**Hand-over note after the visit to a builder of length-measuring rigs**

They need a differential laser interferometer head: a closed unit that sends two parallel beams to two plane reflectors and reads how far one moves against the other. Errors common to both beams should cancel. They would take 150 a year.

**Given by their rig**
- Steel base plate with three M4 threads: one at the rear on the centre line, two 95.5 mm ahead of it and 82 mm apart. Tools can reach the head from above and from both sides.
- Beams 21 mm apart, within 0.3 mm, and 21 mm above the plate.
- Their stabilised 633 nm laser delivers under 1 mW through a polarisation-maintaining fibre in a 3 mm jacket, never bent tighter than 25 mm.
- Their evaluation unit takes differential sine and cosine signals of about 1 V through a 5 mm screened cable. It supplies 5 V and corrects gain, offset and phase.
- Laser and unit stand 2.5 m away.

**Targets**
- At most 170 x 110 x 38 mm without leads, and 2.5 kg.
- Each beam steers by 5 mrad in any direction, then locks, with the head closed and bolted down.
- Clear opening of 5 mm for each beam.
- Follows 2.5 m/s.
- A quarter of the signal remains when a reflector within 300 mm tilts by 400 µrad.
- Drift below 20 nm/K from 15 to 30 °C; under 0.6 W of heat in the head.
- 80 N on either lead must not reach the optics.
- Dust stays off the optics; the outside is wiped with isopropanol.
- Laser warning label to IEC 60825-1.

**Money and means**

Parts and labour should stay below €3,500 a head. We are a small precision machining shop with an optics room: no budget for moulds or casting patterns, and one fitter who can align optics.

---

## What the numbers ask for

One fringe is half a wavelength, 316.4 nm. At 2.5 m/s that is 2.5 / 316.4e-9 = 7.9 MHz, so the photodiodes need an amplifier beside them.

A reflector tilted by 400 µrad turns its beam by 800 µrad. Across a 2 mm beam the two wavefronts then differ by 1.6 µm, or 2.5 waves, and the fringes average out. The receiver must look at a small piece of the beam.

Height allows one layer of optics. With 10 mm prisms centred 21 mm up, glass ends at 26 mm; a second 6 mm plate and 10 mm of glass would reach 42 mm, above the 38 mm limit.

I design the leads for 100 N, above the 80 N asked.

## Choices that set the layout

| Question | Chosen | Rejected, and why |
|---|---|---|
| Two beams | One 30 mm polarising cube with two rhomboid splitters | Two separate interferometers: two receivers, eight diodes, and two internal references that drift apart |
| Steering | Two turning wedges per beam | Tilting mirrors: 1 µm of slip on a 15 mm lever moves the beam 133 µrad. The same slip at a wedge holder's 7.2 mm radius moves it 0.6 µrad |
| Optics support | Separate bench, set outside the body | Glass bonded to the body floor: alignment at the bottom of a 24 mm deep pocket, and no exchange in service |
| Housing metal | Stainless 304 | Aluminium: grows about 11 µm against the steel plate over the 95.5 mm between feet in 10 K, stainless 5 µm. Invar: strains the cost aim |

## Making both arms cross the same glass

The first rhomboid sends one polarisation forward and carries the other 21 mm sideways. On return the cube turns both beams sideways, and a second rhomboid joins them. The beam that went straight on the way out takes the 21 mm detour on the way back. Each arm also crosses 30 mm of cube twice, one half-wave plate and one spacer plate. Evenly spread temperature changes therefore cancel.

The exit wave plate and the wedges lean 2°. A reflection turns by 4°, or 70 mrad; over some 46 mm of reduced path it lands about 3 mm beside the hole of the aperture stop.

The stop has a 0.6 mm hole. For an evenly lit hole, fringe contrast at 400 µrad is 2J₁(x)/x with x = π · 0.6 · 0.0008 / 0.000633 = 2.4, which gives 0.44. With the reflector 300 mm away, the beam also returns about 0.3 mm off centre; exp(−0.3²/1²) = 0.91 of that is left, or 0.40. The price is light: 1 − exp(−2 · 0.3²/1²) = 16% of a 2 mm beam passes. Behind it, one splitter and two analyser cubes feed four photodiodes, a quarter fringe apart.

## Steering through a closed lid

A 0.5° crown-glass wedge bends a beam 0.515 · 8.7 = 4.5 mrad, so a pair gives 0 to 9 mrad. Each wedge sits in a brass holder of 14.95 mm in its own 15 mm bore. At 21 mm spacing this leaves 6 mm of metal between neighbouring bores.

A 1.4 mm pin through a lid slot enters one of six radial 1.5 mm holes and swings the holder 45° each way. Holes come every 60°, so the next one carries on. A nylon-tipped M3 screw, reached through a 4 mm hole in the body's side, locks each holder. An O-ring squeezed 0.15 mm brakes it while free.

## Keeping strain and dust from the glass

The body stands on three lapped 10 mm feet, directly under its screws, so tightening does not bend the floor. The bench repeats this with three feet of its own. It is of the body's steel and grows with it.

Steel grows about 10e-6/K more than crown glass. The farthest bond spot lies 11 mm from the middle of its group; in 10 K that makes 1.1 µm, taken up in 0.2 mm thick spots of flexible epoxy.

The lid slots open only into the steering well. The exit plate, on foam tape, closes the inner wall; a foam gasket closes the optics chamber under the lid.

## Leads that take a pull

Yarn or braid is folded back over a bush and crimped. Collars on both sides of the 8 mm rear wall take pull and push. The spigot carries 100 / 15.9 mm² = 6 MPa. The bush's mouth flares at 30 mm radius. Inside, the fibre runs in a slack bow with an estimated 31 mm radius.

The cable needs complementary outputs on twisted pairs for its length. The evaluation unit corrects the signals, so the board has no trimmers.

## Making 150 without moulds

| Pieces | Material | Process and what it asks |
|---|---|---|
| Body, bench | stainless 304 | milled, stress-relieved, lapped; inside radii for a stiff cutter, raised feet |
| Lid | stainless 304 | laser-cut 2 mm sheet; slots and screw seats milled |
| Wedge block, detector holder | aluminium 6061-T6, black anodised | milled; block seats bored before grooves cross them |
| Wedge holders, port rings | brass C360 | turned; holder's pin holes drilled in an indexing jig |
| Collimator mount, entry clamps | stainless 303 | milled |
| Collimator barrel | nickel silver | turned; ball and bore in one chucking |
| Entry bushes | stainless 303 | turned, tumbled where the lead touches |
| Aperture stop | stainless 304, blackened | laser-cut, bent, then drilled from its foot |
| Board | FR4 | reflowed; diodes soldered by hand |
| Gasket, window tape, labels | foam, PET | cut from self-adhesive sheet |

Optics, pigtailed collimator, photodiodes, O-rings, crimp rings, sleeving and screws are bought. The small prisms keep to a 10 mm section. The rhomboids are ordered with a 21 mm offset, which sets the beam spacing.

## Building from the glass outwards

1. Bond port rings, tape and exit plate into the body.
2. Cement the two glass blocks on an optical flat.
3. Crimp the fibre's bush; bond the collimator into its barrel; solder the diodes and screw the board to its holder.
4. Fit mount, detector, barrel and stop to the bench. Lay the blocks against pins, watch sine and cosine with test mirrors and a spare exit plate, cure, pull the pins.
5. Lower bench and fibre bush together into the body, whose entries open upwards. Screw down the bench, lay in the cable, earth its screen, fit the clamps.
6. Load the wedge block, lower it in, screw it down and steer.
7. Fit gasket, lid, labels and mounting screws. The M4 heads end below the lid, so it comes off with the head still bolted down.

## Check against the brief

| Target | Verdict |
|---|---|
| Plate threads, beam height | met: same triangle; 21 mm |
| Beam spacing | 21 mm nominal; the rhomboids' order must get a tolerance on the offset that keeps the beams within 0.3 mm; to be tested |
| Size | met: 150 x 95 x 33 mm with bushes and sleeve |
| Mass | met: about 2.1 kg of the 2.5 kg allowed; body 1.45, lid 0.2, bench 0.2, all else 0.25 |
| Steering | met: 9 mrad, all round; hold after locking to be tested |
| Opening | met: 6.5 mm at the ports, 7 mm in the holders |
| Speed | amplifier estimated at 11 MHz; to be tested |
| Tilted reflector | 0.40 calculated at 300 mm, against 0.25; to be tested |
| Drift | arms equal by layout, which cancels even warming only; the effect of a gradient, as from the board's heat, has to be worked out; to be tested |
| Heat | met: 0.45 W with outputs at their limits |
| Lead pull | to be tested at the crimp; the bush sees 6 MPa at 100 N |
| Fibre bend | met at the mouth up to 17° of bend, with 30 mm; missed beyond, where nothing guides the lead; inner bow to be tested |
| Signals, lead length | leads of 3 m met; about 1 V to be tested |
| Dust, wiping | missed for the four wedges and the front face of the exit plate, which are exposed to the open steering well; sealing of the optics chamber and wiping of the labels to be tested |
| Label | place and blank labels provided; class 2 at most, with under 1 mW at 633 nm; the wording must be set to the standard and printed before release |
| Cost | not costed; sheet and bar stock, no moulds, no invar and one receiver serve it. Parts and labour must be priced against €3,500, and the one optics fitter's hours worked out for 150 heads a year |

Trade-offs I accept, all but one:
- An interrupted beam loses the count.
- Signal falls with distance, to an estimated fifth at 5 m. This one stays open: the buyer must say how far off the reflectors stand, and whether the evaluation unit can make that up.
- The front lid slot leaves a 0.95 mm strip at the lid's edge, which needs care in milling and handling.

## Open steering well, unguided fibre

- Only the optics chamber is sealed against dust, and it is not airtight; the wedges must be blown clean. The well must be closed against dust at its ports, lid slots, key holes and lid joint, yet let pin and key in for steering with the lid on, still within 170 mm and at added cost.
- The bush mouth guides a lead through only 17°, without a long boot. The fibre must get such a boot, which keeps it at 25 mm radius or more whichever way it leaves; length and stiffness have to be worked out and tested with a sideways pull.

The model that follows has neither change, and both hold up its release.

design.py (build123d, millimetres) builds the pieces and their assembly, and ends with product, the parts list, where each made piece names the folder of its shop programs. Its other words: bodies: what moves as one, the first standing still; joins: how the copies of a body hold; joints: a tree, each at 0 in the pose drawn; after: joints that move first; holds_by: the pair that keeps a setting, or hand, or load; stops: copies that meet at the end of a range; cables: drawn only; order: each copy with the way it comes from, and how far; show: about six seconds of the product at work; stands: false if it is held, hung or bolted down; mounted: what a wall, door or bench holds; comes_out: pulls right out; along: threaded on before the wire is fixed; hosted: borne by the machine named in part_of; part_of: the larger machine; yearly: how many are made in a year; spec: the ratings, loads, sizes and flows of such a product; unit: two parts of one bought reducer or screw; harnesses: wires and cables with their ends, holds and runs, cut to length.

FILE: design.py
"""Differential laser interferometer head: fibre-fed, single pass, with a quadrature receiver and steerable beams."""
from math import radians, sqrt, tan

from build123d import *


# Threads: clearance hole, tap drill, counterbore
CLEAR = {2: 2.4, 2.5: 2.9, 3: 3.4, 4: 4.5}
CORE = {2: 1.6, 2.5: 2.05, 3: 2.5}
CBORE = {2.5: 5, 4: 8}
TAP_DEPTH, CORE_DEPTH = 5.5, 6.4  # blind threads are full for 4 or more behind the tap's lead; screws enter 3 to 3.5
EDGE = 0.3

# Three-point seat on the base plate, for ISO 4762 M4 screws
MOUNTS = [(-52, 0), (43.5, -41), (43.5, 41)]
BASE_Z = 4.5  # the screws reach so far into the steel plate
MOUNT_SEAT_Z = BASE_Z + 25.5
FOOT_D, FOOT_H = 10, 1  # lapped feet

# Beams
BEAM_GAP, BEAM_Z = 21, BASE_Z + 21
BEAM_Y = BEAM_GAP / 2
BEAM_YS = (-BEAM_Y, BEAM_Y)  # reference, measuring
APERTURE = 7  # clear way inside the head
GHOST_TILT = 2  # exit plate and wedges lean, so that their reflections miss the aperture stop

# Body and lid
LENGTH, WIDTH, HEIGHT, CORNER = 145, 95, 33, 10
FRONT, REAR, SIDE = LENGTH / 2, -LENGTH / 2, WIDTH / 2
RIM, LID_T, LID_GAP = 1, 2, 0.3
TOP_Z = BASE_Z + HEIGHT
LEDGE_Z = TOP_Z - LID_T
LID_SCREWS = [(x, y) for x in (-66, 66) for y in (-41, 41)]
LID_SINK, LID_SCREW_DROP = 4.9, 0.21
SLOT_L, SLOT_W, SLOT_EDGE = 50, 3.5, 0.2
PORT_D, PORT_BORE, FRONT_WALL = 8, 6.5, 2
RING_D, RING_L = 7.95, 1.5
KEY_HOLE = 4

# Optics chamber
FLOOR_Z, POCKET_R, REAR_R = BASE_Z + 9, 6, 9
REAR_WALL, SIDE_WALL, INNER_WALL_X = 8, 5, 46
BEVEL, BOSS_R = 15, 7.5
GASKET_W, GASKET_T, GASKET_Z = 2, 1.5, LEDGE_Z - 1  # free thickness: the lid squeezes the foam by a third
EARTH, LUG_T = (-46, -27.5), 0.8  # the drain wire of the cable ends in a ring terminal

# The exit wave plate is the chamber's window: it stands on a sill, and foam tape keeps the steel's strain from it
WINDOW_W, WINDOW_H, WINDOW_T = 34, 12, 2
TAPE_T, TAPE_HOLE, TAPE_R = 0.5, 8, 1
SILL_W, SILL_Z = WINDOW_T + TAPE_T, BEAM_Z - WINDOW_H / 2

# Beam steering
CELL = 10  # room of one holder along the beam
WELL_X, WELL_W, WELL_Z = FRONT - FRONT_WALL - CELL, 76, BASE_Z + 12
HOLDER_XS = (WELL_X - CELL / 2, WELL_X + CELL / 2)
HOLDER_BORE, HOLDER_D, HOLDER_L, HOLDER_EDGE = 15, 14.95, 9.2, 0.2
WEB_BORE, LEAD_IN = 12, 0.3
WAIST_D, WAIST_FROM, WAIST_TO = 14.4, -1, 3.8
DRAG_AT, DRAG_ROOT, DRAG_W, DRAG_CORD = -2.7, 13.3, 1.3, 1  # groove for an O-ring 13 x 1, which the bore squeezes by 15%
LOCK_AT, PIN_AT = 1, 3  # from the holder's middle
PIN_D, PIN_DEPTH, PIN_HOLES = 1.5, 2.3, 6
LOCK_XS = [x + LOCK_AT for x in HOLDER_XS]
SLOT_XS = [x + PIN_AT for x in HOLDER_XS]
LOCK_L, TIP_D, TIP_L = 5, 1.6, 0.8
WEDGE_D, WEDGE_T, WEDGE_ANGLE = 10, 2.5, 0.5  # a pair bends its beam by 0 to 9 mrad
WEDGE_SEAT_D, WEDGE_AT = 10.1, -1.6
WEDGE_SEAT = Rot(0, GHOST_TILT, 0) * Pos(0, 0, WEDGE_AT)
BLOCK_L, BLOCK_W, BLOCK_H = 19.6, 48, 18.5
BORE_DEPTH = (BLOCK_L - CELL + HOLDER_L) / 2
EARS_W, EARS_H = 63, 6.5
GROOVE_W, GROOVE_DEPTH = 3.8, 6.5
BLOCK_SCREWS = [(LOCK_AT, -27.5), (LOCK_AT, 27.5)]

# Optics: two blocks of crown glass prisms and plates, cemented face to face
PRISM, PLATE_T, CUBE = 10, 1, 30
HALF_STEP = (PRISM + PLATE_T) / 2  # from a prism to a plate
OPTICS_Z = BEAM_Z - PRISM / 2
CUBE_X = 26
FROM_CUBE, PLATE_OFF = (CUBE + PLATE_T) / 2, (CUBE - PRISM) / 2  # the plates end flush with the cube
SPLIT_X, FEED_Y = CUBE_X - FROM_CUBE - HALF_STEP, BEAM_Y + 2 * HALF_STEP
RETURN_X, JOIN_Y = CUBE_X - BEAM_Y, -FROM_CUBE - HALF_STEP
DIODE_YS = [JOIN_Y + (i - 1) * PRISM for i in range(4)]
RECEIVER_X = -6
ANALYSER_X = RECEIVER_X - 2 * HALF_STEP
STOP_X, STOP_L, STOP_W, STOP_H, STOP_T, STOP_HOLE = RECEIVER_X + PRISM / 2 + 1, 8.5, 16, 9, 0.5, 0.6
STOP_SCREWS = [(4.5, -4), (4.5, 4)]

# Bench
BENCH_Z = FLOOR_Z + FOOT_H
BENCH_OUTLINE, BENCH_R = [(-34, -41), (26, -41), (41, -26), (41, 19), (23, 37), (-10, 37), (-10, 10), (-34, 10)], 5.5
BENCH_SCREWS, SPOT_FACE = [(-12, 1), (25, -31), (23, 25)], 0.5
STEP_Z = OPTICS_Z - 1.5  # steps whose shoulders place collimator mount and detector holder
UNIT_H, UNIT_SEAT = 15.5, 12
SPOT_D, BOND_T, BOND_CIRCLE = 8, 0.2, 16  # spots of flexible epoxy let the steel grow under the glass
DATUM_D = 2  # the blocks are laid against pins, which are pulled after the cure
DATUMS = [*[(CUBE_X + s * PLATE_OFF, (CUBE + DATUM_D) / 2) for s in (-1, 1)], (SPLIT_X - (PRISM + DATUM_D) / 2, 0),
          *[(x, DIODE_YS[0] - (PRISM + DATUM_D) / 2) for x in (ANALYSER_X, RECEIVER_X)], (RECEIVER_X + (PRISM + DATUM_D) / 2, DIODE_YS[1])]

# Rear entries
ENTRY_Y, ENTRY_W, ENTRY_D = 21, 20, 8
ENTRY_YS = (-ENTRY_Y, ENTRY_Y)  # signal cable, fibre
CLAMP_W, CLAMP_H, CLAMP_SEAT = 19.8, GASKET_Z - BEAM_Z, 4.5
CLAMP_GAP = 0.1  # the clamp bears on the bush alone
CLAMP_SCREWS = [(REAR_WALL / 2, -6.5), (REAR_WALL / 2, 6.5)]
BUSH_D, BUSH_BORE, BUSH_NOSE, BUSH_NECK, BUSH_COLLAR = 10, 5.1, 3.5, REAR_WALL + 0.1, 1
FLARE_R, FLARE_L = 30, 9  # the least bend radius of the leads
SPIGOT_D, CRIMP_D, CRIMP_L = 6.8, 7.8, 4
SPIGOT_AT = BUSH_NECK + BUSH_COLLAR
BUSH_END = SPIGOT_AT + CRIMP_L
CABLE_D, FIBRE_D, BUFFER_D = 5, 3, 0.9
SLEEVE_L = 13  # rubber sleeving brings the fibre lead to the cable's size

# Collimator
COLLIMATOR_D, COLLIMATOR_L = 5, 20
COLLIMATOR_X = SPLIT_X - PRISM / 2 - 1  # its front
MOUNT_X, MOUNT_L, MOUNT_W, MOUNT_BORE, SEAT_D = -6, 8, 30, 6, 8
MOUNT_SCREWS, MOUNT_CORNER = [(0, -11), (0, 11)], (MOUNT_X + MOUNT_L / 2, FEED_Y - MOUNT_W / 2)
BALL_R, BARREL_D, BARREL_BORE = 5, 18, 5.03
FLANGE_FROM, FLANGE_TO, NOSE_TO = -3.5, 2, 4  # from the ball's centre
PIVOT_X = MOUNT_X - MOUNT_L / 2 + SEAT_D / 2 - BALL_R * sqrt(2)
TILT_SCREWS = [(0, 6.5), (-6, -2.5), (6, -2.5)]  # uneven, so that the barrel keys the fibre's slow axis at 45 degrees

# Detector
DETECTOR_X, DETECTOR_Y = -35, sum(DIODE_YS) / 4  # the face that carries the board
DETECTOR_L, DETECTOR_W = 10, 50
CHANNEL_W, CHANNEL_DEPTH = 38, 1.5
DIODE_BORE, DIODE_LIFT = 5.8, 0.5  # air all round a TO-18 can, which is its cathode
DIODE_OFFSETS = [y - DETECTOR_Y for y in DIODE_YS]
DETECTOR_SCREWS = [(DETECTOR_L / 2, y) for y in (-PRISM, PRISM)]
BOARD_L, BOARD_W, BOARD_T = 50, 18, 1.6
BOARD_SCREWS, BOARD_HOLE = (-22, 22), 2.2
LEAD_PITCH, LEAD_HOLE = 2.54, 0.7

# Labels
LABEL_T, LABEL_R = 0.1, 1
SIGN_X, SIGN_SIDE = 41.5, 24.5
TEXT_X, TEXT_L, TEXT_W = 48.2, 12.5, 24

ON_FLOOR = (Align.CENTER, Align.CENTER, Align.MIN)
HANGING = (Align.CENTER, Align.CENTER, Align.MAX)
FROM_REAR = (Align.MIN, Align.CENTER, Align.MIN)


def placed(points, x, y, z):
    return [(x + u, y + v, z) for u, v in points]


def unit_screws(z):
    return placed(MOUNT_SCREWS, MOUNT_X, FEED_Y, z) + placed(DETECTOR_SCREWS, DETECTOR_X, DETECTOR_Y, z)


def stop_screws(z):
    return placed(STOP_SCREWS, STOP_X, DIODE_YS[0], z)


def bond_spots():
    under_cube = [(CUBE_X + p.position.X, p.position.Y) for p in PolarLocations(BOND_CIRCLE / 2, 3, 60).local_locations]
    return placed([*under_cube, (RECEIVER_X, DIODE_YS[1]), *[(ANALYSER_X, y) for y in DIODE_YS[::2]]], 0, 0, OPTICS_Z)


def clamp_screws(z):
    return [p for y in ENTRY_YS for p in placed(CLAMP_SCREWS, REAR, y, z)]


def body_threads():
    return [(2, placed(LID_SCREWS, 0, 0, LEDGE_Z)), (2.5, clamp_screws(BEAM_Z)),
            (2.5, [(*EARTH, FLOOR_Z)]), (3, placed(BENCH_SCREWS, 0, 0, FLOOR_Z)), (3, placed(BLOCK_SCREWS, WELL_X, 0, WELL_Z))]


def chamber_plan(front=INNER_WALL_X, margin=0):
    """The optics chamber leaves metal round the mounting and lid screws; its front wall stands askew for the exit plate."""
    rear, y = REAR + REAR_WALL, SIDE - SIDE_WALL
    skew = (y - BEVEL) * tan(radians(GHOST_TILT))
    with BuildSketch(mode=Mode.PRIVATE) as plan:
        Polygon((rear, -y), (front - BEVEL, -y), (front + skew, BEVEL - y), (front - skew, y - BEVEL), (front - BEVEL, y), (rear, y), align=None)
        SlotCenterPoint((REAR, 0), MOUNTS[0], 2 * BOSS_R, mode=Mode.SUBTRACT)
        fillet([v for v in plan.vertices() if v.X > 0 or v.X < rear + 1 and abs(v.Y) < ENTRY_Y], POCKET_R)
        fillet([v for v in plan.vertices() if v.X < rear + 1 and abs(v.Y) > ENTRY_Y], REAR_R)
        if margin:
            offset(amount=margin)
    return plan.sketch


def make_body():
    with BuildPart() as body:
        with BuildSketch(Plane.XY.offset(BASE_Z + FOOT_H)):
            RectangleRounded(LENGTH, WIDTH, CORNER)
        extrude(amount=HEIGHT - FOOT_H)
        chamfer(body.edges().filter_by(Plane.XY), EDGE)
        with Locations(*placed(MOUNTS, 0, 0, BASE_Z)):
            Cylinder(FOOT_D / 2, FOOT_H, align=ON_FLOOR)
        # Lid rebate, gasket seat, optics chamber above and below its sill, wedge well
        with BuildSketch(Plane.XY.offset(LEDGE_Z)):
            RectangleRounded(LENGTH - 2 * RIM, WIDTH - 2 * RIM, CORNER - RIM)
        for z, plan in ((GASKET_Z, chamber_plan(margin=GASKET_W)), (SILL_Z, chamber_plan()), (FLOOR_Z, chamber_plan(INNER_WALL_X - SILL_W))):
            with BuildSketch(Plane.XY.offset(z)):
                add(plan)
        with BuildSketch(Plane((WELL_X, 0, WELL_Z))):
            RectangleRounded(2 * CELL, WELL_W, POCKET_R)
        extrude(amount=HEIGHT, mode=Mode.SUBTRACT)
        # Rear entries, split at the height of the leads
        with BuildSketch(Plane.YZ.offset(REAR)):
            with Locations(*[(y, BEAM_Z) for y in ENTRY_YS]):
                Rectangle(ENTRY_W, HEIGHT, align=(Align.CENTER, Align.MIN))
                Circle(ENTRY_D / 2)
        extrude(amount=REAR_WALL + 1, mode=Mode.SUBTRACT)
        # Ports with a shoulder for their rings, in line with the apertures of the inner wall
        with Locations(*[Location((FRONT, y, BEAM_Z), (0, 90, 0)) for y in BEAM_YS]):
            CounterBoreHole(APERTURE / 2, PORT_D / 2, RING_L, FRONT - INNER_WALL_X + 1)
        # Key holes to the lock screws
        with Locations(*[Location((x, 0, BEAM_Z), (90, 0, 0)) for x in LOCK_XS]):
            Cylinder(KEY_HOLE / 2, WIDTH, mode=Mode.SUBTRACT)
        with Locations(*placed(MOUNTS, 0, 0, LEDGE_Z)):
            CounterBoreHole(CLEAR[4] / 2, CBORE[4] / 2, LEDGE_Z - MOUNT_SEAT_Z)
        for d, places in body_threads():
            with Locations(*places):
                Cylinder(d / 2, TAP_DEPTH, align=HANGING, mode=Mode.SUBTRACT)
                Cylinder(CORE[d] / 2, CORE_DEPTH, align=HANGING, mode=Mode.SUBTRACT)
    return body.part


def make_lid():
    inset = RIM + LID_GAP
    with BuildPart() as lid:
        with BuildSketch():
            RectangleRounded(LENGTH - 2 * inset, WIDTH - 2 * inset, CORNER - inset)
            with Locations(*MOUNTS):
                Circle(CBORE[4] / 2, mode=Mode.SUBTRACT)
        extrude(amount=LID_T)
        chamfer(lid.edges().group_by(Axis.Z)[-1], EDGE)
        with BuildSketch():
            with Locations(*[(x, 0) for x in SLOT_XS]):
                SlotOverall(SLOT_L, SLOT_W, rotation=90)
        extrude(amount=LID_T, mode=Mode.SUBTRACT)
        chamfer(lid.edges(Select.LAST).group_by(Axis.Z)[-1], SLOT_EDGE)
        with Locations(*placed(LID_SCREWS, 0, 0, LID_T)):
            CounterSinkHole(CLEAR[2] / 2, LID_SINK / 2, counter_sink_angle=90)
    return lid.part


def make_port_ring():
    with BuildPart() as ring:
        Cylinder(RING_D / 2, RING_L, align=ON_FLOOR)
        Hole(PORT_BORE / 2)
        chamfer(ring.edges().group_by(Axis.Z)[-1].sort_by(SortBy.RADIUS)[0], EDGE)
    return ring.part


def make_wedge_block():
    """Each holder has its own bore, with a shoulder; grooves under the lid's slots let the setting pin in."""
    axis_z = BEAM_Z - WELL_Z
    with BuildPart() as block:
        Box(BLOCK_L, BLOCK_W, BLOCK_H, align=ON_FLOOR)
        Box(BLOCK_L, EARS_W, EARS_H, align=ON_FLOOR)
        with Locations(*[(x - WELL_X, 0, BLOCK_H) for x in SLOT_XS]):
            Box(GROOVE_W, BLOCK_W, GROOVE_DEPTH, align=HANGING, mode=Mode.SUBTRACT)
        with Locations(*[Location((0, y, axis_z), (0, 90, 0)) for y in BEAM_YS]):
            Hole(WEB_BORE / 2)
        with Locations(*[Location((s * BLOCK_L / 2, y, axis_z), (0, s * 90, 0)) for y in BEAM_YS for s in (-1, 1)]):
            CounterSinkHole(HOLDER_BORE / 2, HOLDER_BORE / 2 + LEAD_IN, BORE_DEPTH, 90)
        with Locations(*[Location((x - WELL_X, s * BLOCK_W / 2, axis_z), (s * 90, 0, 0)) for x in LOCK_XS for s in (-1, 1)]):
            Cylinder(3 / 2, BLOCK_W / 2 - BEAM_Y, align=ON_FLOOR, mode=Mode.SUBTRACT)
        with Locations(*BLOCK_SCREWS):
            Hole(CLEAR[3] / 2)
    return block.part


def make_wedge_holder():
    """The waist keeps the marks of lock screw and setting pin off the running lands; an O-ring brakes the holder while it is unlocked."""
    with BuildPart() as holder:
        Cylinder(HOLDER_D / 2, HOLDER_L)
        chamfer(holder.edges().filter_by(GeomType.CIRCLE), HOLDER_EDGE)
        with BuildSketch(Plane.XY.offset(WAIST_FROM)):
            Circle(HOLDER_D)
            Circle(WAIST_D / 2, mode=Mode.SUBTRACT)
        extrude(amount=WAIST_TO - WAIST_FROM, mode=Mode.SUBTRACT)
        with BuildSketch(Plane.XY.offset(DRAG_AT)):
            Circle(HOLDER_D)
            Circle(DRAG_ROOT / 2, mode=Mode.SUBTRACT)
        extrude(amount=DRAG_W / 2, both=True, mode=Mode.SUBTRACT)
        Hole(APERTURE / 2)
        with Locations(WEDGE_SEAT):
            Cylinder(WEDGE_SEAT_D / 2, HOLDER_L, align=HANGING, mode=Mode.SUBTRACT)
        with PolarLocations(WAIST_D / 2, PIN_HOLES):
            with Locations(Location((0, 0, PIN_AT), (0, 90, 0))):
                Hole(PIN_D / 2, PIN_DEPTH)
    return holder.part


def bench_plan():
    with BuildSketch(mode=Mode.PRIVATE) as plan:
        Polygon(*BENCH_OUTLINE, align=None)
        fillet(plan.vertices(), BENCH_R)
    return plan.sketch


def make_bench():
    """Carries collimator, optics and detector as one unit, which is set and tested outside the body. It is of the body's steel and grows with it."""
    with BuildPart() as bench:
        with BuildSketch(Plane.XY.offset(BENCH_Z)):
            add(bench_plan())
        extrude(amount=OPTICS_Z - BENCH_Z)
        with Locations(*placed(BENCH_SCREWS, 0, 0, FLOOR_Z)):
            Cylinder(FOOT_D / 2, FOOT_H, align=ON_FLOOR)
        with Locations(*placed(BENCH_SCREWS, 0, 0, OPTICS_Z)):
            CounterBoreHole(CLEAR[3] / 2, SPOT_D / 2, SPOT_FACE)
        with BuildSketch(Plane.XY.offset(STEP_Z)):
            with Locations((DETECTOR_X + DETECTOR_L, 0)):
                Rectangle(WIDTH, WIDTH, align=(Align.MAX, Align.CENTER))
            with Locations(MOUNT_CORNER):
                Rectangle(WIDTH, WIDTH, align=(Align.MAX, Align.MIN))
                Circle(SPOT_D / 2)
        extrude(amount=OPTICS_Z - STEP_Z, mode=Mode.SUBTRACT)
        with Locations(*bond_spots()):
            Hole(SPOT_D / 2, BOND_T)
        with Locations(*placed(DATUMS, 0, 0, OPTICS_Z)):
            Hole(DATUM_D / 2)
        with Locations(*unit_screws(STEP_Z), *stop_screws(OPTICS_Z)):
            Hole(2.5 / 2)
    return bench.part


def make_aperture_stop():
    """Gives all four photodiodes the same small piece of the wavefront, so that a third of the signal is left at 430 microradians of mirror tilt."""
    with BuildPart() as stop:
        with BuildSketch(Plane.XZ) as section:
            Polygon((0, 0), (STOP_L, 0), (STOP_L, STOP_T), (STOP_T, STOP_T), (STOP_T, STOP_H), (0, STOP_H), align=None)
            fillet(section.vertices().sort_by_distance((STOP_T, STOP_T))[0], STOP_T)
            fillet(section.vertices().sort_by_distance((0, 0))[0], 2 * STOP_T)
        extrude(amount=STOP_W / 2, both=True)
        with Locations(*STOP_SCREWS):
            Hole(CLEAR[2.5] / 2)
        with Locations(Location((0, 0, BEAM_Z - OPTICS_Z), (0, 90, 0))):
            Hole(STOP_HOLE / 2)
    return stop.part


def make_collimator_mount():
    """A cone in the rear face centres the barrel's ball nose."""
    rear = Plane((-MOUNT_L / 2, 0, BEAM_Z - STEP_Z), (0, -1, 0), (-1, 0, 0))
    with BuildPart() as mount:
        Box(MOUNT_L, MOUNT_W, UNIT_H, align=ON_FLOOR)
        with Locations(rear):
            CounterSinkHole(MOUNT_BORE / 2, SEAT_D / 2, counter_sink_angle=90)
            with Locations(*TILT_SCREWS):
                Hole(CORE[2] / 2)
                Hole(2 / 2, TAP_DEPTH)
        with Locations(*placed(MOUNT_SCREWS, 0, 0, UNIT_H)):
            CounterBoreHole(CLEAR[2.5] / 2, CBORE[2.5] / 2, UNIT_H - UNIT_SEAT)
    return mount.part


def make_collimator_barrel():
    """Three screws rock it on its ball nose, by 0.12 mrad for a degree of the key, and lock it when all are tight."""
    with BuildPart() as barrel:
        Sphere(BALL_R)
        split(bisect_by=Plane.XY.offset(NOSE_TO), keep=Keep.BOTTOM)
        split(bisect_by=Plane.XY)
        with BuildSketch(Plane.XY.offset(FLANGE_FROM)):
            Circle(BARREL_D / 2)
        extrude(amount=FLANGE_TO - FLANGE_FROM)
        chamfer(barrel.edges().filter_by(GeomType.CIRCLE).group_by(SortBy.RADIUS)[-1], EDGE)
        Hole(BARREL_BORE / 2)
        with Locations(*TILT_SCREWS):
            Hole(CLEAR[2] / 2)
    return barrel.part


def make_detector_holder():
    """The bores shade the photodiodes; the board lies on the two end lands."""
    axis_z = BEAM_Z - STEP_Z
    with BuildPart() as holder:
        Box(DETECTOR_L, DETECTOR_W, UNIT_H, align=FROM_REAR)
        Box(CHANNEL_DEPTH, CHANNEL_W, UNIT_H, align=FROM_REAR, mode=Mode.SUBTRACT)
        with Locations(*[Location((0, y, axis_z), (0, 90, 0)) for y in DIODE_OFFSETS]):
            Hole(DIODE_BORE / 2)
        with Locations(*[Location((0, y, axis_z), (0, 90, 0)) for y in BOARD_SCREWS]):
            Hole(CORE[2] / 2)
            Cylinder(2 / 2, TAP_DEPTH, align=ON_FLOOR, mode=Mode.SUBTRACT)
        with Locations(*placed(DETECTOR_SCREWS, 0, 0, UNIT_H)):
            CounterBoreHole(CLEAR[2.5] / 2, CBORE[2.5] / 2, UNIT_H - UNIT_SEAT)
    return holder.part


def make_board():
    with BuildPart() as board:
        Box(BOARD_L, BOARD_W, BOARD_T, align=ON_FLOOR)
        with Locations(*[(x, 0) for x in BOARD_SCREWS]):
            Hole(BOARD_HOLE / 2)
        with GridLocations(PRISM, LEAD_PITCH, len(DIODE_YS), 2):
            Hole(LEAD_HOLE / 2)
    return board.part


def make_entry_clamp():
    """Closes a rear entry, carries rim and gasket across it and grips the bush."""
    with BuildPart() as clamp:
        Box(REAR_WALL, CLAMP_W, CLAMP_H, align=FROM_REAR)
        Box(RIM, CLAMP_W, TOP_Z - BEAM_Z, align=FROM_REAR)
        chamfer(clamp.edges().group_by(Axis.Z)[-1].sort_by(Axis.X)[0], EDGE)
        split(bisect_by=Plane.XY.offset(CLAMP_GAP))
        with Locations(Rot(0, 90, 0)):
            Hole(ENTRY_D / 2)
        with Locations(*placed(CLAMP_SCREWS, 0, 0, CLAMP_H)):
            CounterBoreHole(CLEAR[2.5] / 2, CBORE[2.5] / 2, CLAMP_H - CLAMP_SEAT)
    return clamp.part


def make_entry_bush():
    """Anchors a lead: its aramid yarn or braid is folded back over the spigot and crimped. The collars pass pull and push to the wall."""
    bore, neck, collar, spigot = BUSH_BORE / 2, ENTRY_D / 2, BUSH_D / 2, SPIGOT_D / 2
    with BuildPart() as bush:
        with BuildSketch(Plane.XZ):
            Polygon((bore, -BUSH_NOSE), (collar, -BUSH_NOSE), (collar, 0), (neck, 0), (neck, BUSH_NECK), (collar, BUSH_NECK),
                    (collar, SPIGOT_AT), (spigot, SPIGOT_AT), (spigot, BUSH_END), (bore, BUSH_END), align=None)
        revolve(axis=Axis.Z)
        chamfer(bush.edges().group_by(Axis.Z)[0].sort_by(SortBy.LENGTH)[-1], EDGE)
        with BuildSketch(Plane.XZ):
            with Locations((0, FLARE_L - BUSH_NOSE)):
                Rectangle(collar, FLARE_L, align=(Align.MIN, Align.MAX))
                with Locations((bore + FLARE_R, 0)):
                    Circle(FLARE_R, mode=Mode.SUBTRACT)
        revolve(axis=Axis.Z, mode=Mode.SUBTRACT)
    return bush.part


def make_lid_gasket():
    with BuildPart() as gasket:
        with BuildSketch():
            add(chamber_plan(margin=GASKET_W))
            add(chamber_plan(), mode=Mode.SUBTRACT)
        extrude(amount=GASKET_T)
    return gasket.part


def make_window_tape():
    with BuildPart() as tape:
        with BuildSketch():
            RectangleRounded(WINDOW_W, WINDOW_H, TAPE_R)
            with GridLocations(BEAM_GAP, 0, 2, 1):
                Circle(TAPE_HOLE / 2, mode=Mode.SUBTRACT)
        extrude(amount=TAPE_T)
    return tape.part


def make_warning_label():
    with BuildPart() as label:
        with BuildSketch() as plan:
            Polygon((0, -SIGN_SIDE / 2), (0, SIGN_SIDE / 2), (-SIGN_SIDE * sqrt(3) / 2, 0), align=None)
            fillet(plan.vertices(), LABEL_R)
        extrude(amount=LABEL_T)
    return label.part


def make_text_label():
    with BuildPart() as label:
        with BuildSketch():
            RectangleRounded(TEXT_L, TEXT_W, LABEL_R)
        extrude(amount=LABEL_T)
    return label.part


# Bought parts

def make_optic(length, width, height=PRISM):
    # A cube is two prisms cemented on a coated diagonal: the main cube reflects the returning beams to -y, the small ones to +y
    with BuildPart() as optic:
        Box(length, width, height, align=ON_FLOOR)
    return optic.part


def make_fold_prism():
    """Its two clear faces look along -x and -y."""
    h = PRISM / 2
    with BuildPart() as prism:
        with BuildSketch():
            Polygon((-h, -h), (h, -h), (-h, h), align=None)
        extrude(amount=PRISM)
    return prism.part


def make_rhomboid():
    """The polarising coating lies at the origin, the folding face one beam gap along -y."""
    h = PRISM / 2
    with BuildPart() as prism:
        with BuildSketch():
            Polygon((h, h), (-h, h), (-h, h - BEAM_GAP), (h, -h - BEAM_GAP), align=None)
        extrude(amount=h, both=True)
    return prism.part


def make_wedge():
    with BuildPart() as wedge:
        Cylinder(WEDGE_D / 2, 2 * WEDGE_T, align=HANGING)
        split(bisect_by=Plane(Location((0, 0, -WEDGE_T), (0, WEDGE_ANGLE, 0))))
    return wedge.part


def make_collimator():
    # A sealed unit, focused and centred by its maker; its lens and angle-polished ferrule are left out
    with BuildPart() as collimator:
        Cylinder(COLLIMATOR_D / 2, COLLIMATOR_L, align=HANGING)
        chamfer(collimator.edges().filter_by(GeomType.CIRCLE), 0.2)
        Hole(3.8 / 2, 1)
    return collimator.part


def make_photodiode():
    """TO-18 can with a lens; the origin is under its flange."""
    with BuildPart() as diode:
        Cylinder(5.4 / 2, 0.4, align=ON_FLOOR)
        Cylinder(4.7 / 2, 4.5, align=ON_FLOOR)
        with Locations((0, 0, 4.2)):
            Sphere(2)
        with GridLocations(LEAD_PITCH, 0, 2, 1):
            Cylinder(0.45 / 2, 3, align=HANGING)
    return diode.part


def make_tube(d, bore, length):
    with BuildPart() as tube:
        Cylinder(d / 2, length, align=HANGING)
        Hole(bore / 2)
    return tube.part


def make_drag_ring():
    """As stretched into its groove; it runs with a trace of vacuum grease."""
    with BuildPart() as ring:
        Torus((DRAG_ROOT + DRAG_CORD) / 2, DRAG_CORD / 2)
    return ring.part


def make_cap_screw(d, length):
    head, key = {2: (3.8, 1.5), 2.5: (4.5, 2), 3: (5.5, 2.5), 4: (7, 3)}[d]
    with BuildPart() as screw:
        Cylinder(head / 2, d, align=ON_FLOOR)
        chamfer(screw.edges().sort_by(Axis.Z)[-1], d / 10)
        Cylinder(d / 2, length, align=HANGING)
        with BuildSketch(Plane.XY.offset(d)):
            RegularPolygon(key / 2, 6, major_radius=False)
        extrude(amount=-0.55 * d, mode=Mode.SUBTRACT)
    return screw.part


def make_lid_screw():
    with BuildPart() as screw:
        Cone(1, 2.24, 1.24, align=HANGING)
        Cylinder(1, 5, align=HANGING)
        with BuildSketch():
            RegularPolygon(1.3 / 2, 6, major_radius=False)
        extrude(amount=-0.9, mode=Mode.SUBTRACT)
    return screw.part


def make_lock_screw():
    with BuildPart() as screw:
        Cylinder(3 / 2, LOCK_L, align=HANGING)
        chamfer(screw.edges().sort_by(Axis.Z)[0], 0.36)
        Cylinder(TIP_D / 2, LOCK_L + TIP_L, align=HANGING)
        with BuildSketch():
            RegularPolygon(1.5 / 2, 6, major_radius=False)
        extrude(amount=-2, mode=Mode.SUBTRACT)
    return screw.part


# The four wedges: place along the beam, side of the head, and turn. Those of a pair stand opposed, so the beam goes straight.
STATIONS = [(x, s, turn) for s in (-1, 1) for x, turn in zip(HOLDER_XS, (0, 180))]
LOCK_Y = BEAM_Y + WAIST_D / 2 + TIP_L + LOCK_L
WEDGES = range(1, len(STATIONS) + 1)
UP, FORWARD, BACK, FAR, NEAR = [0, 0, 1], [1, 0, 0], [-1, 0, 0], [0, 1, 0], [0, -1, 0]
# The two blocks are cemented on an optical flat: each optic, the one that takes it, and the side that it comes from
INTERFEROMETER = [("Half-wave plate-1", "Main cube-1", BACK), ("Spacer plate-1", "Main cube-1", BACK), ("Rhomboid splitter-1", "Half-wave plate-1", BACK),
                  ("Polariser-1", "Rhomboid splitter-1", FAR), ("Fold prism-1", "Polariser-1", FAR),
                  ("Half-wave plate-2", "Main cube-1", NEAR), ("Spacer plate-2", "Main cube-1", NEAR), ("Rhomboid splitter-2", "Half-wave plate-2", NEAR),
                  ("Fold prism-2", "Rhomboid splitter-2", NEAR)]
RECEIVER = [("Mixing plate-1", "Receiver splitter-1", BACK), ("Analyser cube-1", "Mixing plate-1", BACK), ("Fold prism-4", "Analyser cube-1", FAR),
            ("Spacer cube-1", "Receiver splitter-1", FAR), ("Fold prism-3", "Spacer cube-1", FAR),
            ("Quarter-wave plate-1", "Fold prism-3", BACK), ("Analyser cube-2", "Quarter-wave plate-1", BACK), ("Fold prism-5", "Analyser cube-2", FAR)]
# Signal cable, by pin of the board's socket: net, colour, amps with the outputs at their limits
CORES = [("SIN_P", "green", 0.025), ("SIN_N", "yellow", 0.025), ("+5V", "brown", 0.09), ("GND", "white", 0.09),
         ("COS_P", "grey", 0.025), ("COS_N", "pink", 0.025)]
LEAD_END_X = -165  # both leads are 3 m long and end in plugs at the laser, which has an isolator, and the evaluation unit


def copies(name, *numbers):
    return [f"{name}-{n}" for n in numbers]


def put(names, way=UP, travel=40):
    return {"put": names, "from": way, "travel": travel}


def cemented(name, first, optics):
    return {"group": name, "steps": [{"put": [first]}, *[put([optic], way) for optic, _, way in optics]]}


def made(folder, material, finish):
    return {"folder": folder, "material": material, "finish": finish}


def glass(name):
    return {"bought": name, "material": "glass", "finish": "clear"}


def stainless(name):
    return {"bought": name, "material": "stainless steel 304", "finish": "stainless steel"}


product = {
    "name": "Differential laser interferometer head",
    "yearly": 150,
    "pieces": {
        "Body": made("body", "stainless steel 304", "stainless steel"),
        "Lid": made("lid", "stainless steel 304", "stainless steel"),
        "Port ring": made("port_ring", "brass C360", "brass"),
        "Wedge block": made("wedge_block", "aluminium 6061-T6", "black anodised"),
        "Wedge holder": made("wedge_holder", "brass C360", "brass"),
        "Bench": made("bench", "stainless steel 304", "stainless steel"),
        "Aperture stop": made("aperture_stop", "stainless steel 304", "blackened steel"),
        "Collimator mount": made("collimator_mount", "stainless steel 303", "stainless steel"),
        "Collimator barrel": made("collimator_barrel", "nickel silver", "nickel silver"),
        "Detector holder": made("detector_holder", "aluminium 6061-T6", "black anodised"),
        "Board": made("board", "FR4", "green plastic"),
        "Entry clamp": made("entry_clamp", "stainless steel 303", "stainless steel"),
        "Entry bush": made("entry_bush", "stainless steel 303", "stainless steel"),
        "Lid gasket": made("lid_gasket", "foam", "black foam"),
        "Window tape": made("window_tape", "foam", "black foam"),
        "Warning label": made("warning_label", "PET", "#f5dc1e plastic"),
        "Text label": made("text_label", "PET", "#f5dc1e plastic"),
        "Wedge": glass("wedge prism 10 x 2.5, 0.5 degrees, crown glass, AR 633 nm"),
        # Axes count from the plate's lower edge; retarders are polymer films between crown glass; all faces in air are AR coated for 633 nm
        "Polariser": glass("glass polariser 10 x 10 x 1, 633 nm, axis at 45 degrees"),
        "Half-wave plate": glass("zero-order half-wave retarder 10 x 10 x 1, 633 nm, axis at 45 degrees"),
        "Mixing plate": glass("zero-order half-wave retarder 10 x 10 x 1, 633 nm, axis at 22.5 degrees, edge marked"),
        "Quarter-wave plate": glass("zero-order quarter-wave retarder 10 x 10 x 1, 633 nm, axis at 45 degrees, edge marked"),
        "Exit wave plate": glass("zero-order quarter-wave retarder 34 x 12 x 2, axis at 45 degrees, AR 633 nm"),
        "Fold prism": glass("right-angle prism 10 mm, phase-neutral coating, AR 633 nm"),
        "Rhomboid splitter": glass("polarising lateral displacement beamsplitter prism 10 mm, offset 21, beams parallel to 10 arc seconds"),
        "Main cube": glass("polarising beamsplitter prism 30 x 30 x 10, AR 633 nm"),
        "Receiver splitter": glass("non-polarising beamsplitter cube 10 mm, 50:50, s-p phase under 5 degrees, AR 633 nm"),
        "Analyser cube": glass("polarising beamsplitter cube 10 mm, AR 633 nm"),
        "Spacer plate": glass("polished crown glass plate 10 x 10 x 1"),
        "Spacer cube": glass("polished crown glass cube 10 mm"),
        "Collimator": {**stainless("pigtailed collimator 5 x 20, f 11, AR 633 nm, on polarisation-maintaining fibre in an aramid jacket"), "grams": 2},
        "Photodiode": {"bought": "silicon PIN photodiode TO-18 with lens, 1.2 mm chip, 3 pF", "finish": "nickel", "grams": 0.3},
        "Fibre relief": {"bought": "rubber sleeving 3 x 5, cut to length", "material": "rubber CR", "finish": "black rubber"},
        # The ring is drawn round and closed, without the yarn or braid under it
        "Crimp ring": {"bought": "screen crimp ferrule 7.8 x 4", "material": "copper", "finish": "nickel"},
        "Drag ring": {"bought": "ORING 13x1", "material": "rubber FKM", "finish": "black rubber"},
        "Mounting screw": {**stainless("ISO4762 M4x30"), "hosted": True},
        "Lid screw": stainless("ISO10642 M2x5"),
        "Lock screw": {**stainless("nylon-tipped socket set screw M3x5"),
                       "threads": [{"male": True, "d": 3, "pitch": 0.5, "from": [0, 0, 0], "to": [0, 0, -LOCK_L]}]},
        "Block screw": stainless("ISO4762 M3x10"),
        "Bench screw": stainless("ISO4762 M3x10"),
        "Unit screw": stainless("ISO4762 M2.5x16"),
        "Tilt screw": stainless("ISO4762 M2x10"),
        "Aperture screw": stainless("ISO4762 M2.5x4"),
        "Clamp screw": stainless("ISO4762 M2.5x8"),
        "Board screw": stainless("ISO4762 M2x5"),
        "Earth screw": stainless("ISO4762 M2.5x4"),
    },
    "bodies": {"housing": ["Body-1"],
               **{f"holder {n}": [f"Wedge holder-{n}", f"Wedge-{n}", f"Drag ring-{n}"] for n in WEDGES},
               **{f"lock screw {n}": [f"Lock screw-{n}"] for n in WEDGES}},
    # Only the bench's and the round seats' bond lines are drawn; the fixing screws inside take a weak thread locker
    "joins": [*[[c, "Body-1", "glue"] for c in ("Port ring-1", "Port ring-2", "Window tape-1", "Lid gasket-1")],
              ["Exit wave plate-1", "Window tape-1", "glue"],
              *[[optic, on, "glue"] for optic, on, _ in INTERFEROMETER + RECEIVER],
              *[[f"Rhomboid splitter-{n}", f"Spacer plate-{n}", "glue"] for n in (1, 2)],
              *[[c, "Bench-1", "glue"] for c in ("Main cube-1", "Spacer cube-1", "Analyser cube-1", "Analyser cube-2")],
              ["Collimator-1", "Collimator barrel-1", "glue"],
              *[[f"Crimp ring-{n}", f"Entry bush-{n}", "crimp"] for n in (1, 2)],
              # A soft sealant beds the clamps in their notches and the jackets in their bushes
              *[[c, "Body-1", "glue"] for c in copies("Entry clamp", 1, 2)],
              ["Fibre relief-1", "Entry bush-2", "glue"],
              *[[f"Wedge-{n}", f"Wedge holder-{n}", "glue"] for n in WEDGES],
              *[[c, "Board-1", "solder"] for c in copies("Photodiode", 1, 2, 3, 4)],
              *[[c, "Lid-1", "glue"] for c in ("Warning label-1", "Text label-1")]],
    "joints": [joint for n, (x, s, _) in zip(WEDGES, STATIONS) for joint in (
        {"name": f"unlock {n}", "type": "screw", "on": "housing", "moves": f"lock screw {n}",
         "at": [x + LOCK_AT, s * LOCK_Y, BEAM_Z], "axis": [0, s, 0], "pitch": 0.5, "range": [0, 13 * 360], "comes_out": True},
        {"name": f"steer {n}", "type": "hinge", "on": "housing", "moves": f"holder {n}", "at": [x, s * BEAM_Y, BEAM_Z],
         "axis": FORWARD, "after": {f"unlock {n}": 180}, "holds_by": [f"Lock screw-{n}", f"Wedge holder-{n}"]})],
    "stops": [{"joint": f"unlock {n}", "at": 0, "between": [f"Lock screw-{n}", f"Wedge holder-{n}"]} for n in WEDGES],
    "harnesses": [
        # Bushes, sleeve and crimp rings are threaded on before the plugs are fitted
        # The fibre is unbroken: its jacket ends in the bush, where a drop of silicone holds the buffer, which goes on in a slack bow
        {"name": "Fibre", "after": "@fibre entry",
         "ends": {"jacket": {"by": "strip", "at": [REAR + REAR_WALL, ENTRY_Y, BEAM_Z], "along": FORWARD},
                  "collimator": {"on": "Collimator-1", "by": "lead", "at": [COLLIMATOR_X - COLLIMATOR_L, FEED_Y, BEAM_Z], "out": BACK},
                  "laser": {"by": "open", "at": [LEAD_END_X, ENTRY_Y, BEAM_Z - 8], "out": [1, -0.1, 0.05], "fitted_in_place": True}},
         "holds": {"relief": {"by": "Fibre relief-1", "at": [REAR, ENTRY_Y, BEAM_Z], "along": FORWARD}},
         "runs": [["laser", 93.2, "relief", REAR_WALL, "jacket"], ["jacket", 44, "collimator"]],
         "cables": [{"kind": "blue fibre", "d": FIBRE_D, "from": "laser", "to": "jacket"},
                    {"kind": "white fibre", "d": BUFFER_D, "from": "jacket", "to": "collimator"}]},
        {"name": "Signal", "after": "@cable entry",
         "ends": {"board": {"board": "Board-1", "ref": "J1", "fitted_in_place": True},
                  "earth": {"on": "Earth screw-1", "by": "ring M2.5", "at": [*EARTH, FLOOR_Z], "out": [-0.5, -1, 0], "row": UP},
                  "jacket": {"by": "strip", "at": [REAR + BUSH_END + 1, -ENTRY_Y, BEAM_Z], "along": FORWARD},
                  "unit": {"by": "open", "at": [LEAD_END_X, -ENTRY_Y, BEAM_Z - 4], "out": FORWARD}},
         "holds": {"bush": {"by": "Entry bush-1", "at": [REAR + REAR_WALL, -ENTRY_Y, BEAM_Z], "along": FORWARD}},
         "runs": [["unit", 100.7, "bush", 6.1, "jacket"], ["jacket", 20, "board"], ["jacket", 30, "earth"]],
         # These wires are the cable's own cores, three twisted pairs, and number 7 is its sleeved drain wire
         "wires": [*[[net, f"jacket.{pin}", f"board.{pin}", f"0.14 mm2 {colour}", amps] for pin, (net, colour, amps) in enumerate(CORES, 1)],
                   ["SCREEN", "jacket.7", "earth.1", "0.14 mm2 black"]],
         "cables": [{"kind": "6x0.14 screened cable", "d": CABLE_D, "from": "unit", "to": "jacket",
                     "cores": [[net, str(pin), str(pin), colour, amps] for pin, (net, colour, amps) in enumerate(CORES + [("SCREEN", "black", 0)], 1)]}]},
    ],
    "order": [
        {"put": ["Body-1"]},
        put(copies("Port ring", 1, 2), FORWARD, 10),
        *[{"put": [c], "path": [[-10, 0, 0], [0, 0, 40]]} for c in ("Window tape-1", "Exit wave plate-1")],
        cemented("interferometer", "Main cube-1", INTERFEROMETER),
        cemented("receiver", "Receiver splitter-1", RECEIVER),
        {"group": "fibre entry", "steps": [{"put": ["Entry bush-2"]}, put(["Fibre relief-1"], BACK, 20), put(["Crimp ring-2"], FORWARD, 10)]},
        {"group": "collimator", "steps": [{"put": ["Collimator barrel-1"]}, put(["Collimator-1"], BACK, 25)]},
        {"group": "preamplifier", "steps": [{"put": ["Board-1"]}, put(copies("Photodiode", 1, 2, 3, 4), FORWARD, 10)]},
        {"group": "detector", "steps": [{"put": ["Detector holder-1"]}, put(["@preamplifier"], BACK, 15), put(copies("Board screw", 1, 2), BACK, 15)]},
        # The metal goes on first; with the fibre lit and a test lead on the board, sine and cosine are watched before the two blocks are cured
        {"group": "optics", "steps": [{"put": ["Bench-1"]}, put(["Collimator mount-1"]), put(["@detector"]), put(copies("Unit screw", 1, 2, 3, 4)),
                                      put(["@collimator"], BACK), put(copies("Tilt screw", 1, 2, 3), BACK),
                                      put(["Aperture stop-1"]), put(copies("Aperture screw", 1, 2)), put(["@interferometer"]), put(["@receiver"])]},
        put(["@optics"]),
        put(["@fibre entry"]),  # it hangs on the pigtail, and is lowered together with the bench
        put(copies("Bench screw", 1, 2, 3)),
        {"group": "cable entry", "steps": [{"put": ["Entry bush-1"]}, put(["Crimp ring-1"], FORWARD, 10)]},
        put(["@cable entry"]),
        put(["Earth screw-1"]),
        put(copies("Entry clamp", 1, 2)),
        put(copies("Clamp screw", 1, 2, 3, 4)),
        *[{"group": f"wedge {n}", "steps": [{"put": [f"Wedge holder-{n}"]}, put([f"Drag ring-{n}"], BACK, 10), put([f"Wedge-{n}"], BACK, 10)]} for n in WEDGES],
        {"group": "steering", "steps": [{"put": ["Wedge block-1"]}, *[put([f"@wedge {n}"], BACK if n % 2 else FORWARD, 15) for n in WEDGES],
                                        put(copies("Lock screw", 1, 2), NEAR, 12), put(copies("Lock screw", 3, 4), FAR, 12)]},
        put(["@steering"]),
        put(copies("Block screw", 1, 2)),
        put(["Lid gasket-1"]),
        put(["Lid-1"]),
        put(copies("Lid screw", 1, 2, 3, 4)),
        put(["Warning label-1", "Text label-1"]),
        put(copies("Mounting screw", 1, 2, 3)),
    ],
    "show": [{"light": True, "seconds": 0.5},
             {"move": {f"unlock {n}": 180 for n in WEDGES}, "seconds": 1},
             {"move": {"steer 1": 180, "steer 2": -60}, "seconds": 1.8},
             {"move": {"steer 3": -60, "steer 4": 180}, "seconds": 1.8},
             {"move": {f"unlock {n}": 0 for n in WEDGES}, "seconds": 1}],
    "stands": False,
    "mounted": ["Body-1", *copies("Mounting screw", 1, 2, 3)],
    "part_of": "length measuring set-up, bolted to its base plate",
    "spec": {"size": [None, WIDTH, None], "grams": 2000, "volts": 5, "watts": 0.45, "range_c": [15, 30],
             "loads": [{"on": c, "newtons": 100, "way": BACK} for c in copies("Entry bush", 1, 2)],
             # The seat follows no standard: it fits the head's own base plate
             "mates": [["Body-1", "three-point seat", [*MOUNTS[0], BASE_Z], [0, 0, -1]]]},
}

if __name__ == "__main__":
    along_x = (0, 90, 0)
    ring, holder, wedge, clamp, diode = make_port_ring(), make_wedge_holder(), make_wedge(), make_entry_clamp(), make_photodiode()
    plate, cube, fold, rhomboid = make_optic(PLATE_T, PRISM), make_optic(PRISM, PRISM), make_fold_prism(), make_rhomboid()
    cells = [Location((x, s * BEAM_Y, BEAM_Z), (0, 90, turn)) for x, s, turn in STATIONS]
    window = Location((INNER_WALL_X, 0, BEAM_Z), (0, 0, GHOST_TILT)) * Location(Plane((0, 0, 0), NEAR, BACK))
    pivot = Location(Plane((PIVOT_X, FEED_Y, BEAM_Z), FAR, FORWARD))
    assembly = Compound(children=[
        Location((0, 0, 0)) * make_body(),  # Body-1
        Location((0, 0, GASKET_Z)) * make_lid_gasket(),  # Lid gasket-1
        Location((0, 0, LEDGE_Z)) * make_lid(),  # Lid-1
        *[Location((x, y, TOP_Z - LID_SCREW_DROP)) * make_lid_screw() for x, y in LID_SCREWS],  # Lid screw
        *[Location((x, y, MOUNT_SEAT_Z)) * make_cap_screw(4, 30) for x, y in MOUNTS],  # Mounting screw
        Location((SIGN_X, 0, TOP_Z)) * make_warning_label(),  # Warning label-1
        Location((TEXT_X, 0, TOP_Z)) * make_text_label(),  # Text label-1
        *[Location((FRONT - RING_L, y, BEAM_Z), along_x) * ring for y in BEAM_YS],  # Port ring

        Location((WELL_X, 0, WELL_Z)) * make_wedge_block(),  # Wedge block-1
        *[Location(p) * make_cap_screw(3, 10) for p in placed(BLOCK_SCREWS, WELL_X, 0, WELL_Z + EARS_H)],  # Block screw
        *[cell * holder for cell in cells],  # Wedge holder
        *[cell * WEDGE_SEAT * wedge for cell in cells],  # Wedge
        *[cell * Pos(0, 0, DRAG_AT) * make_drag_ring() for cell in cells],  # Drag ring
        *[Location((x + LOCK_AT, s * LOCK_Y, BEAM_Z), (-90 * s, 0, 0)) * make_lock_screw() for x, s, _ in STATIONS],  # Lock screw
        window * make_window_tape(),  # Window tape-1
        window * Pos(0, 0, TAPE_T) * make_optic(WINDOW_W, WINDOW_H, WINDOW_T),  # Exit wave plate-1

        Location((0, 0, 0)) * make_bench(),  # Bench-1
        *[Location((x, y, OPTICS_Z - SPOT_FACE)) * make_cap_screw(3, 10) for x, y in BENCH_SCREWS],  # Bench screw
        Location((MOUNT_X, FEED_Y, STEP_Z)) * make_collimator_mount(),  # Collimator mount-1
        *[Location(p) * make_cap_screw(2.5, 16) for p in unit_screws(STEP_Z + UNIT_SEAT)],  # Unit screw
        pivot * make_collimator_barrel(),  # Collimator barrel-1
        *[pivot * Location((x, y, FLANGE_FROM), (180, 0, 0)) * make_cap_screw(2, 10) for x, y in TILT_SCREWS],  # Tilt screw
        Location((COLLIMATOR_X, FEED_Y, BEAM_Z), along_x) * make_collimator(),  # Collimator-1

        # Outward: the rhomboid makes two equal beams, and a half-wave plate lets both pass the main cube
        Location((SPLIT_X, FEED_Y, OPTICS_Z)) * fold,  # Fold prism-1
        Location((SPLIT_X, FEED_Y - HALF_STEP, OPTICS_Z), (0, 0, 90)) * plate,  # Polariser-1
        Location((SPLIT_X, BEAM_Y, BEAM_Z)) * rhomboid,  # Rhomboid splitter-1
        Location((CUBE_X - FROM_CUBE, PLATE_OFF, OPTICS_Z)) * plate,  # Half-wave plate-1
        Location((CUBE_X - FROM_CUBE, -PLATE_OFF, OPTICS_Z)) * plate,  # Spacer plate-1
        Location((CUBE_X, 0, OPTICS_Z)) * make_optic(CUBE, CUBE),  # Main cube-1
        # Back: the beams swap wave plate and long way, so that both have crossed the same glass when they join
        Location((CUBE_X - PLATE_OFF, -FROM_CUBE, OPTICS_Z), (0, 0, 90)) * plate,  # Half-wave plate-2
        Location((CUBE_X + PLATE_OFF, -FROM_CUBE, OPTICS_Z), (0, 0, 90)) * plate,  # Spacer plate-2
        Location((RETURN_X, JOIN_Y, BEAM_Z), (0, 0, 90)) * rhomboid,  # Rhomboid splitter-2
        Location((RETURN_X, DIODE_YS[0], OPTICS_Z), (0, 0, -90)) * fold,  # Fold prism-2
        Location((STOP_X, DIODE_YS[0], OPTICS_Z)) * make_aperture_stop(),  # Aperture stop-1
        *[Location(p) * make_cap_screw(2.5, 4) for p in stop_screws(OPTICS_Z + STOP_T)],  # Aperture screw
        # Receiver: the mixing plate gives the cosine, the quarter-wave plate the sine; the evaluation unit corrects their gain, offset and phase
        Location((RECEIVER_X, DIODE_YS[0], OPTICS_Z)) * cube,  # Receiver splitter-1
        Location((RECEIVER_X, DIODE_YS[1], OPTICS_Z)) * cube,  # Spacer cube-1
        Location((RECEIVER_X, DIODE_YS[2], OPTICS_Z)) * fold,  # Fold prism-3
        Location((RECEIVER_X - HALF_STEP, DIODE_YS[0], OPTICS_Z)) * plate,  # Mixing plate-1
        Location((RECEIVER_X - HALF_STEP, DIODE_YS[2], OPTICS_Z)) * plate,  # Quarter-wave plate-1
        *[Location((ANALYSER_X, y, OPTICS_Z)) * cube for y in DIODE_YS[::2]],  # Analyser cube
        *[Location((ANALYSER_X, y, OPTICS_Z)) * fold for y in DIODE_YS[1::2]],  # Fold prism

        Location((DETECTOR_X, DETECTOR_Y, STEP_Z)) * make_detector_holder(),  # Detector holder-1
        *[Location((DETECTOR_X + DIODE_LIFT, y, BEAM_Z), along_x) * diode for y in DIODE_YS],
        Location(Plane((DETECTOR_X, DETECTOR_Y, BEAM_Z), (0, -1, 0), BACK)) * make_board(),  # Board-1
        *[Location((DETECTOR_X - BOARD_T, DETECTOR_Y + y, BEAM_Z), (0, -90, 0)) * make_cap_screw(2, 5) for y in BOARD_SCREWS],  # Board screw
        Location((*EARTH, FLOOR_Z + LUG_T)) * make_cap_screw(2.5, 4),  # Earth screw-1

        *[Location((REAR, y, BEAM_Z)) * clamp for y in ENTRY_YS],  # Entry clamp
        *[Location(p) * make_cap_screw(2.5, 8) for p in clamp_screws(BEAM_Z + CLAMP_SEAT)],  # Clamp screw
        *[Location((REAR, y, BEAM_Z), along_x) * make_entry_bush() for y in ENTRY_YS],  # Entry bush
        *[Location((REAR + BUSH_END, y, BEAM_Z), along_x) * make_tube(CRIMP_D, SPIGOT_D, CRIMP_L) for y in ENTRY_YS],  # Crimp ring
        Location((REAR + REAR_WALL, ENTRY_Y, BEAM_Z), along_x) * make_tube(CABLE_D, FIBRE_D, SLEEVE_L),  # Fibre relief-1
    ])
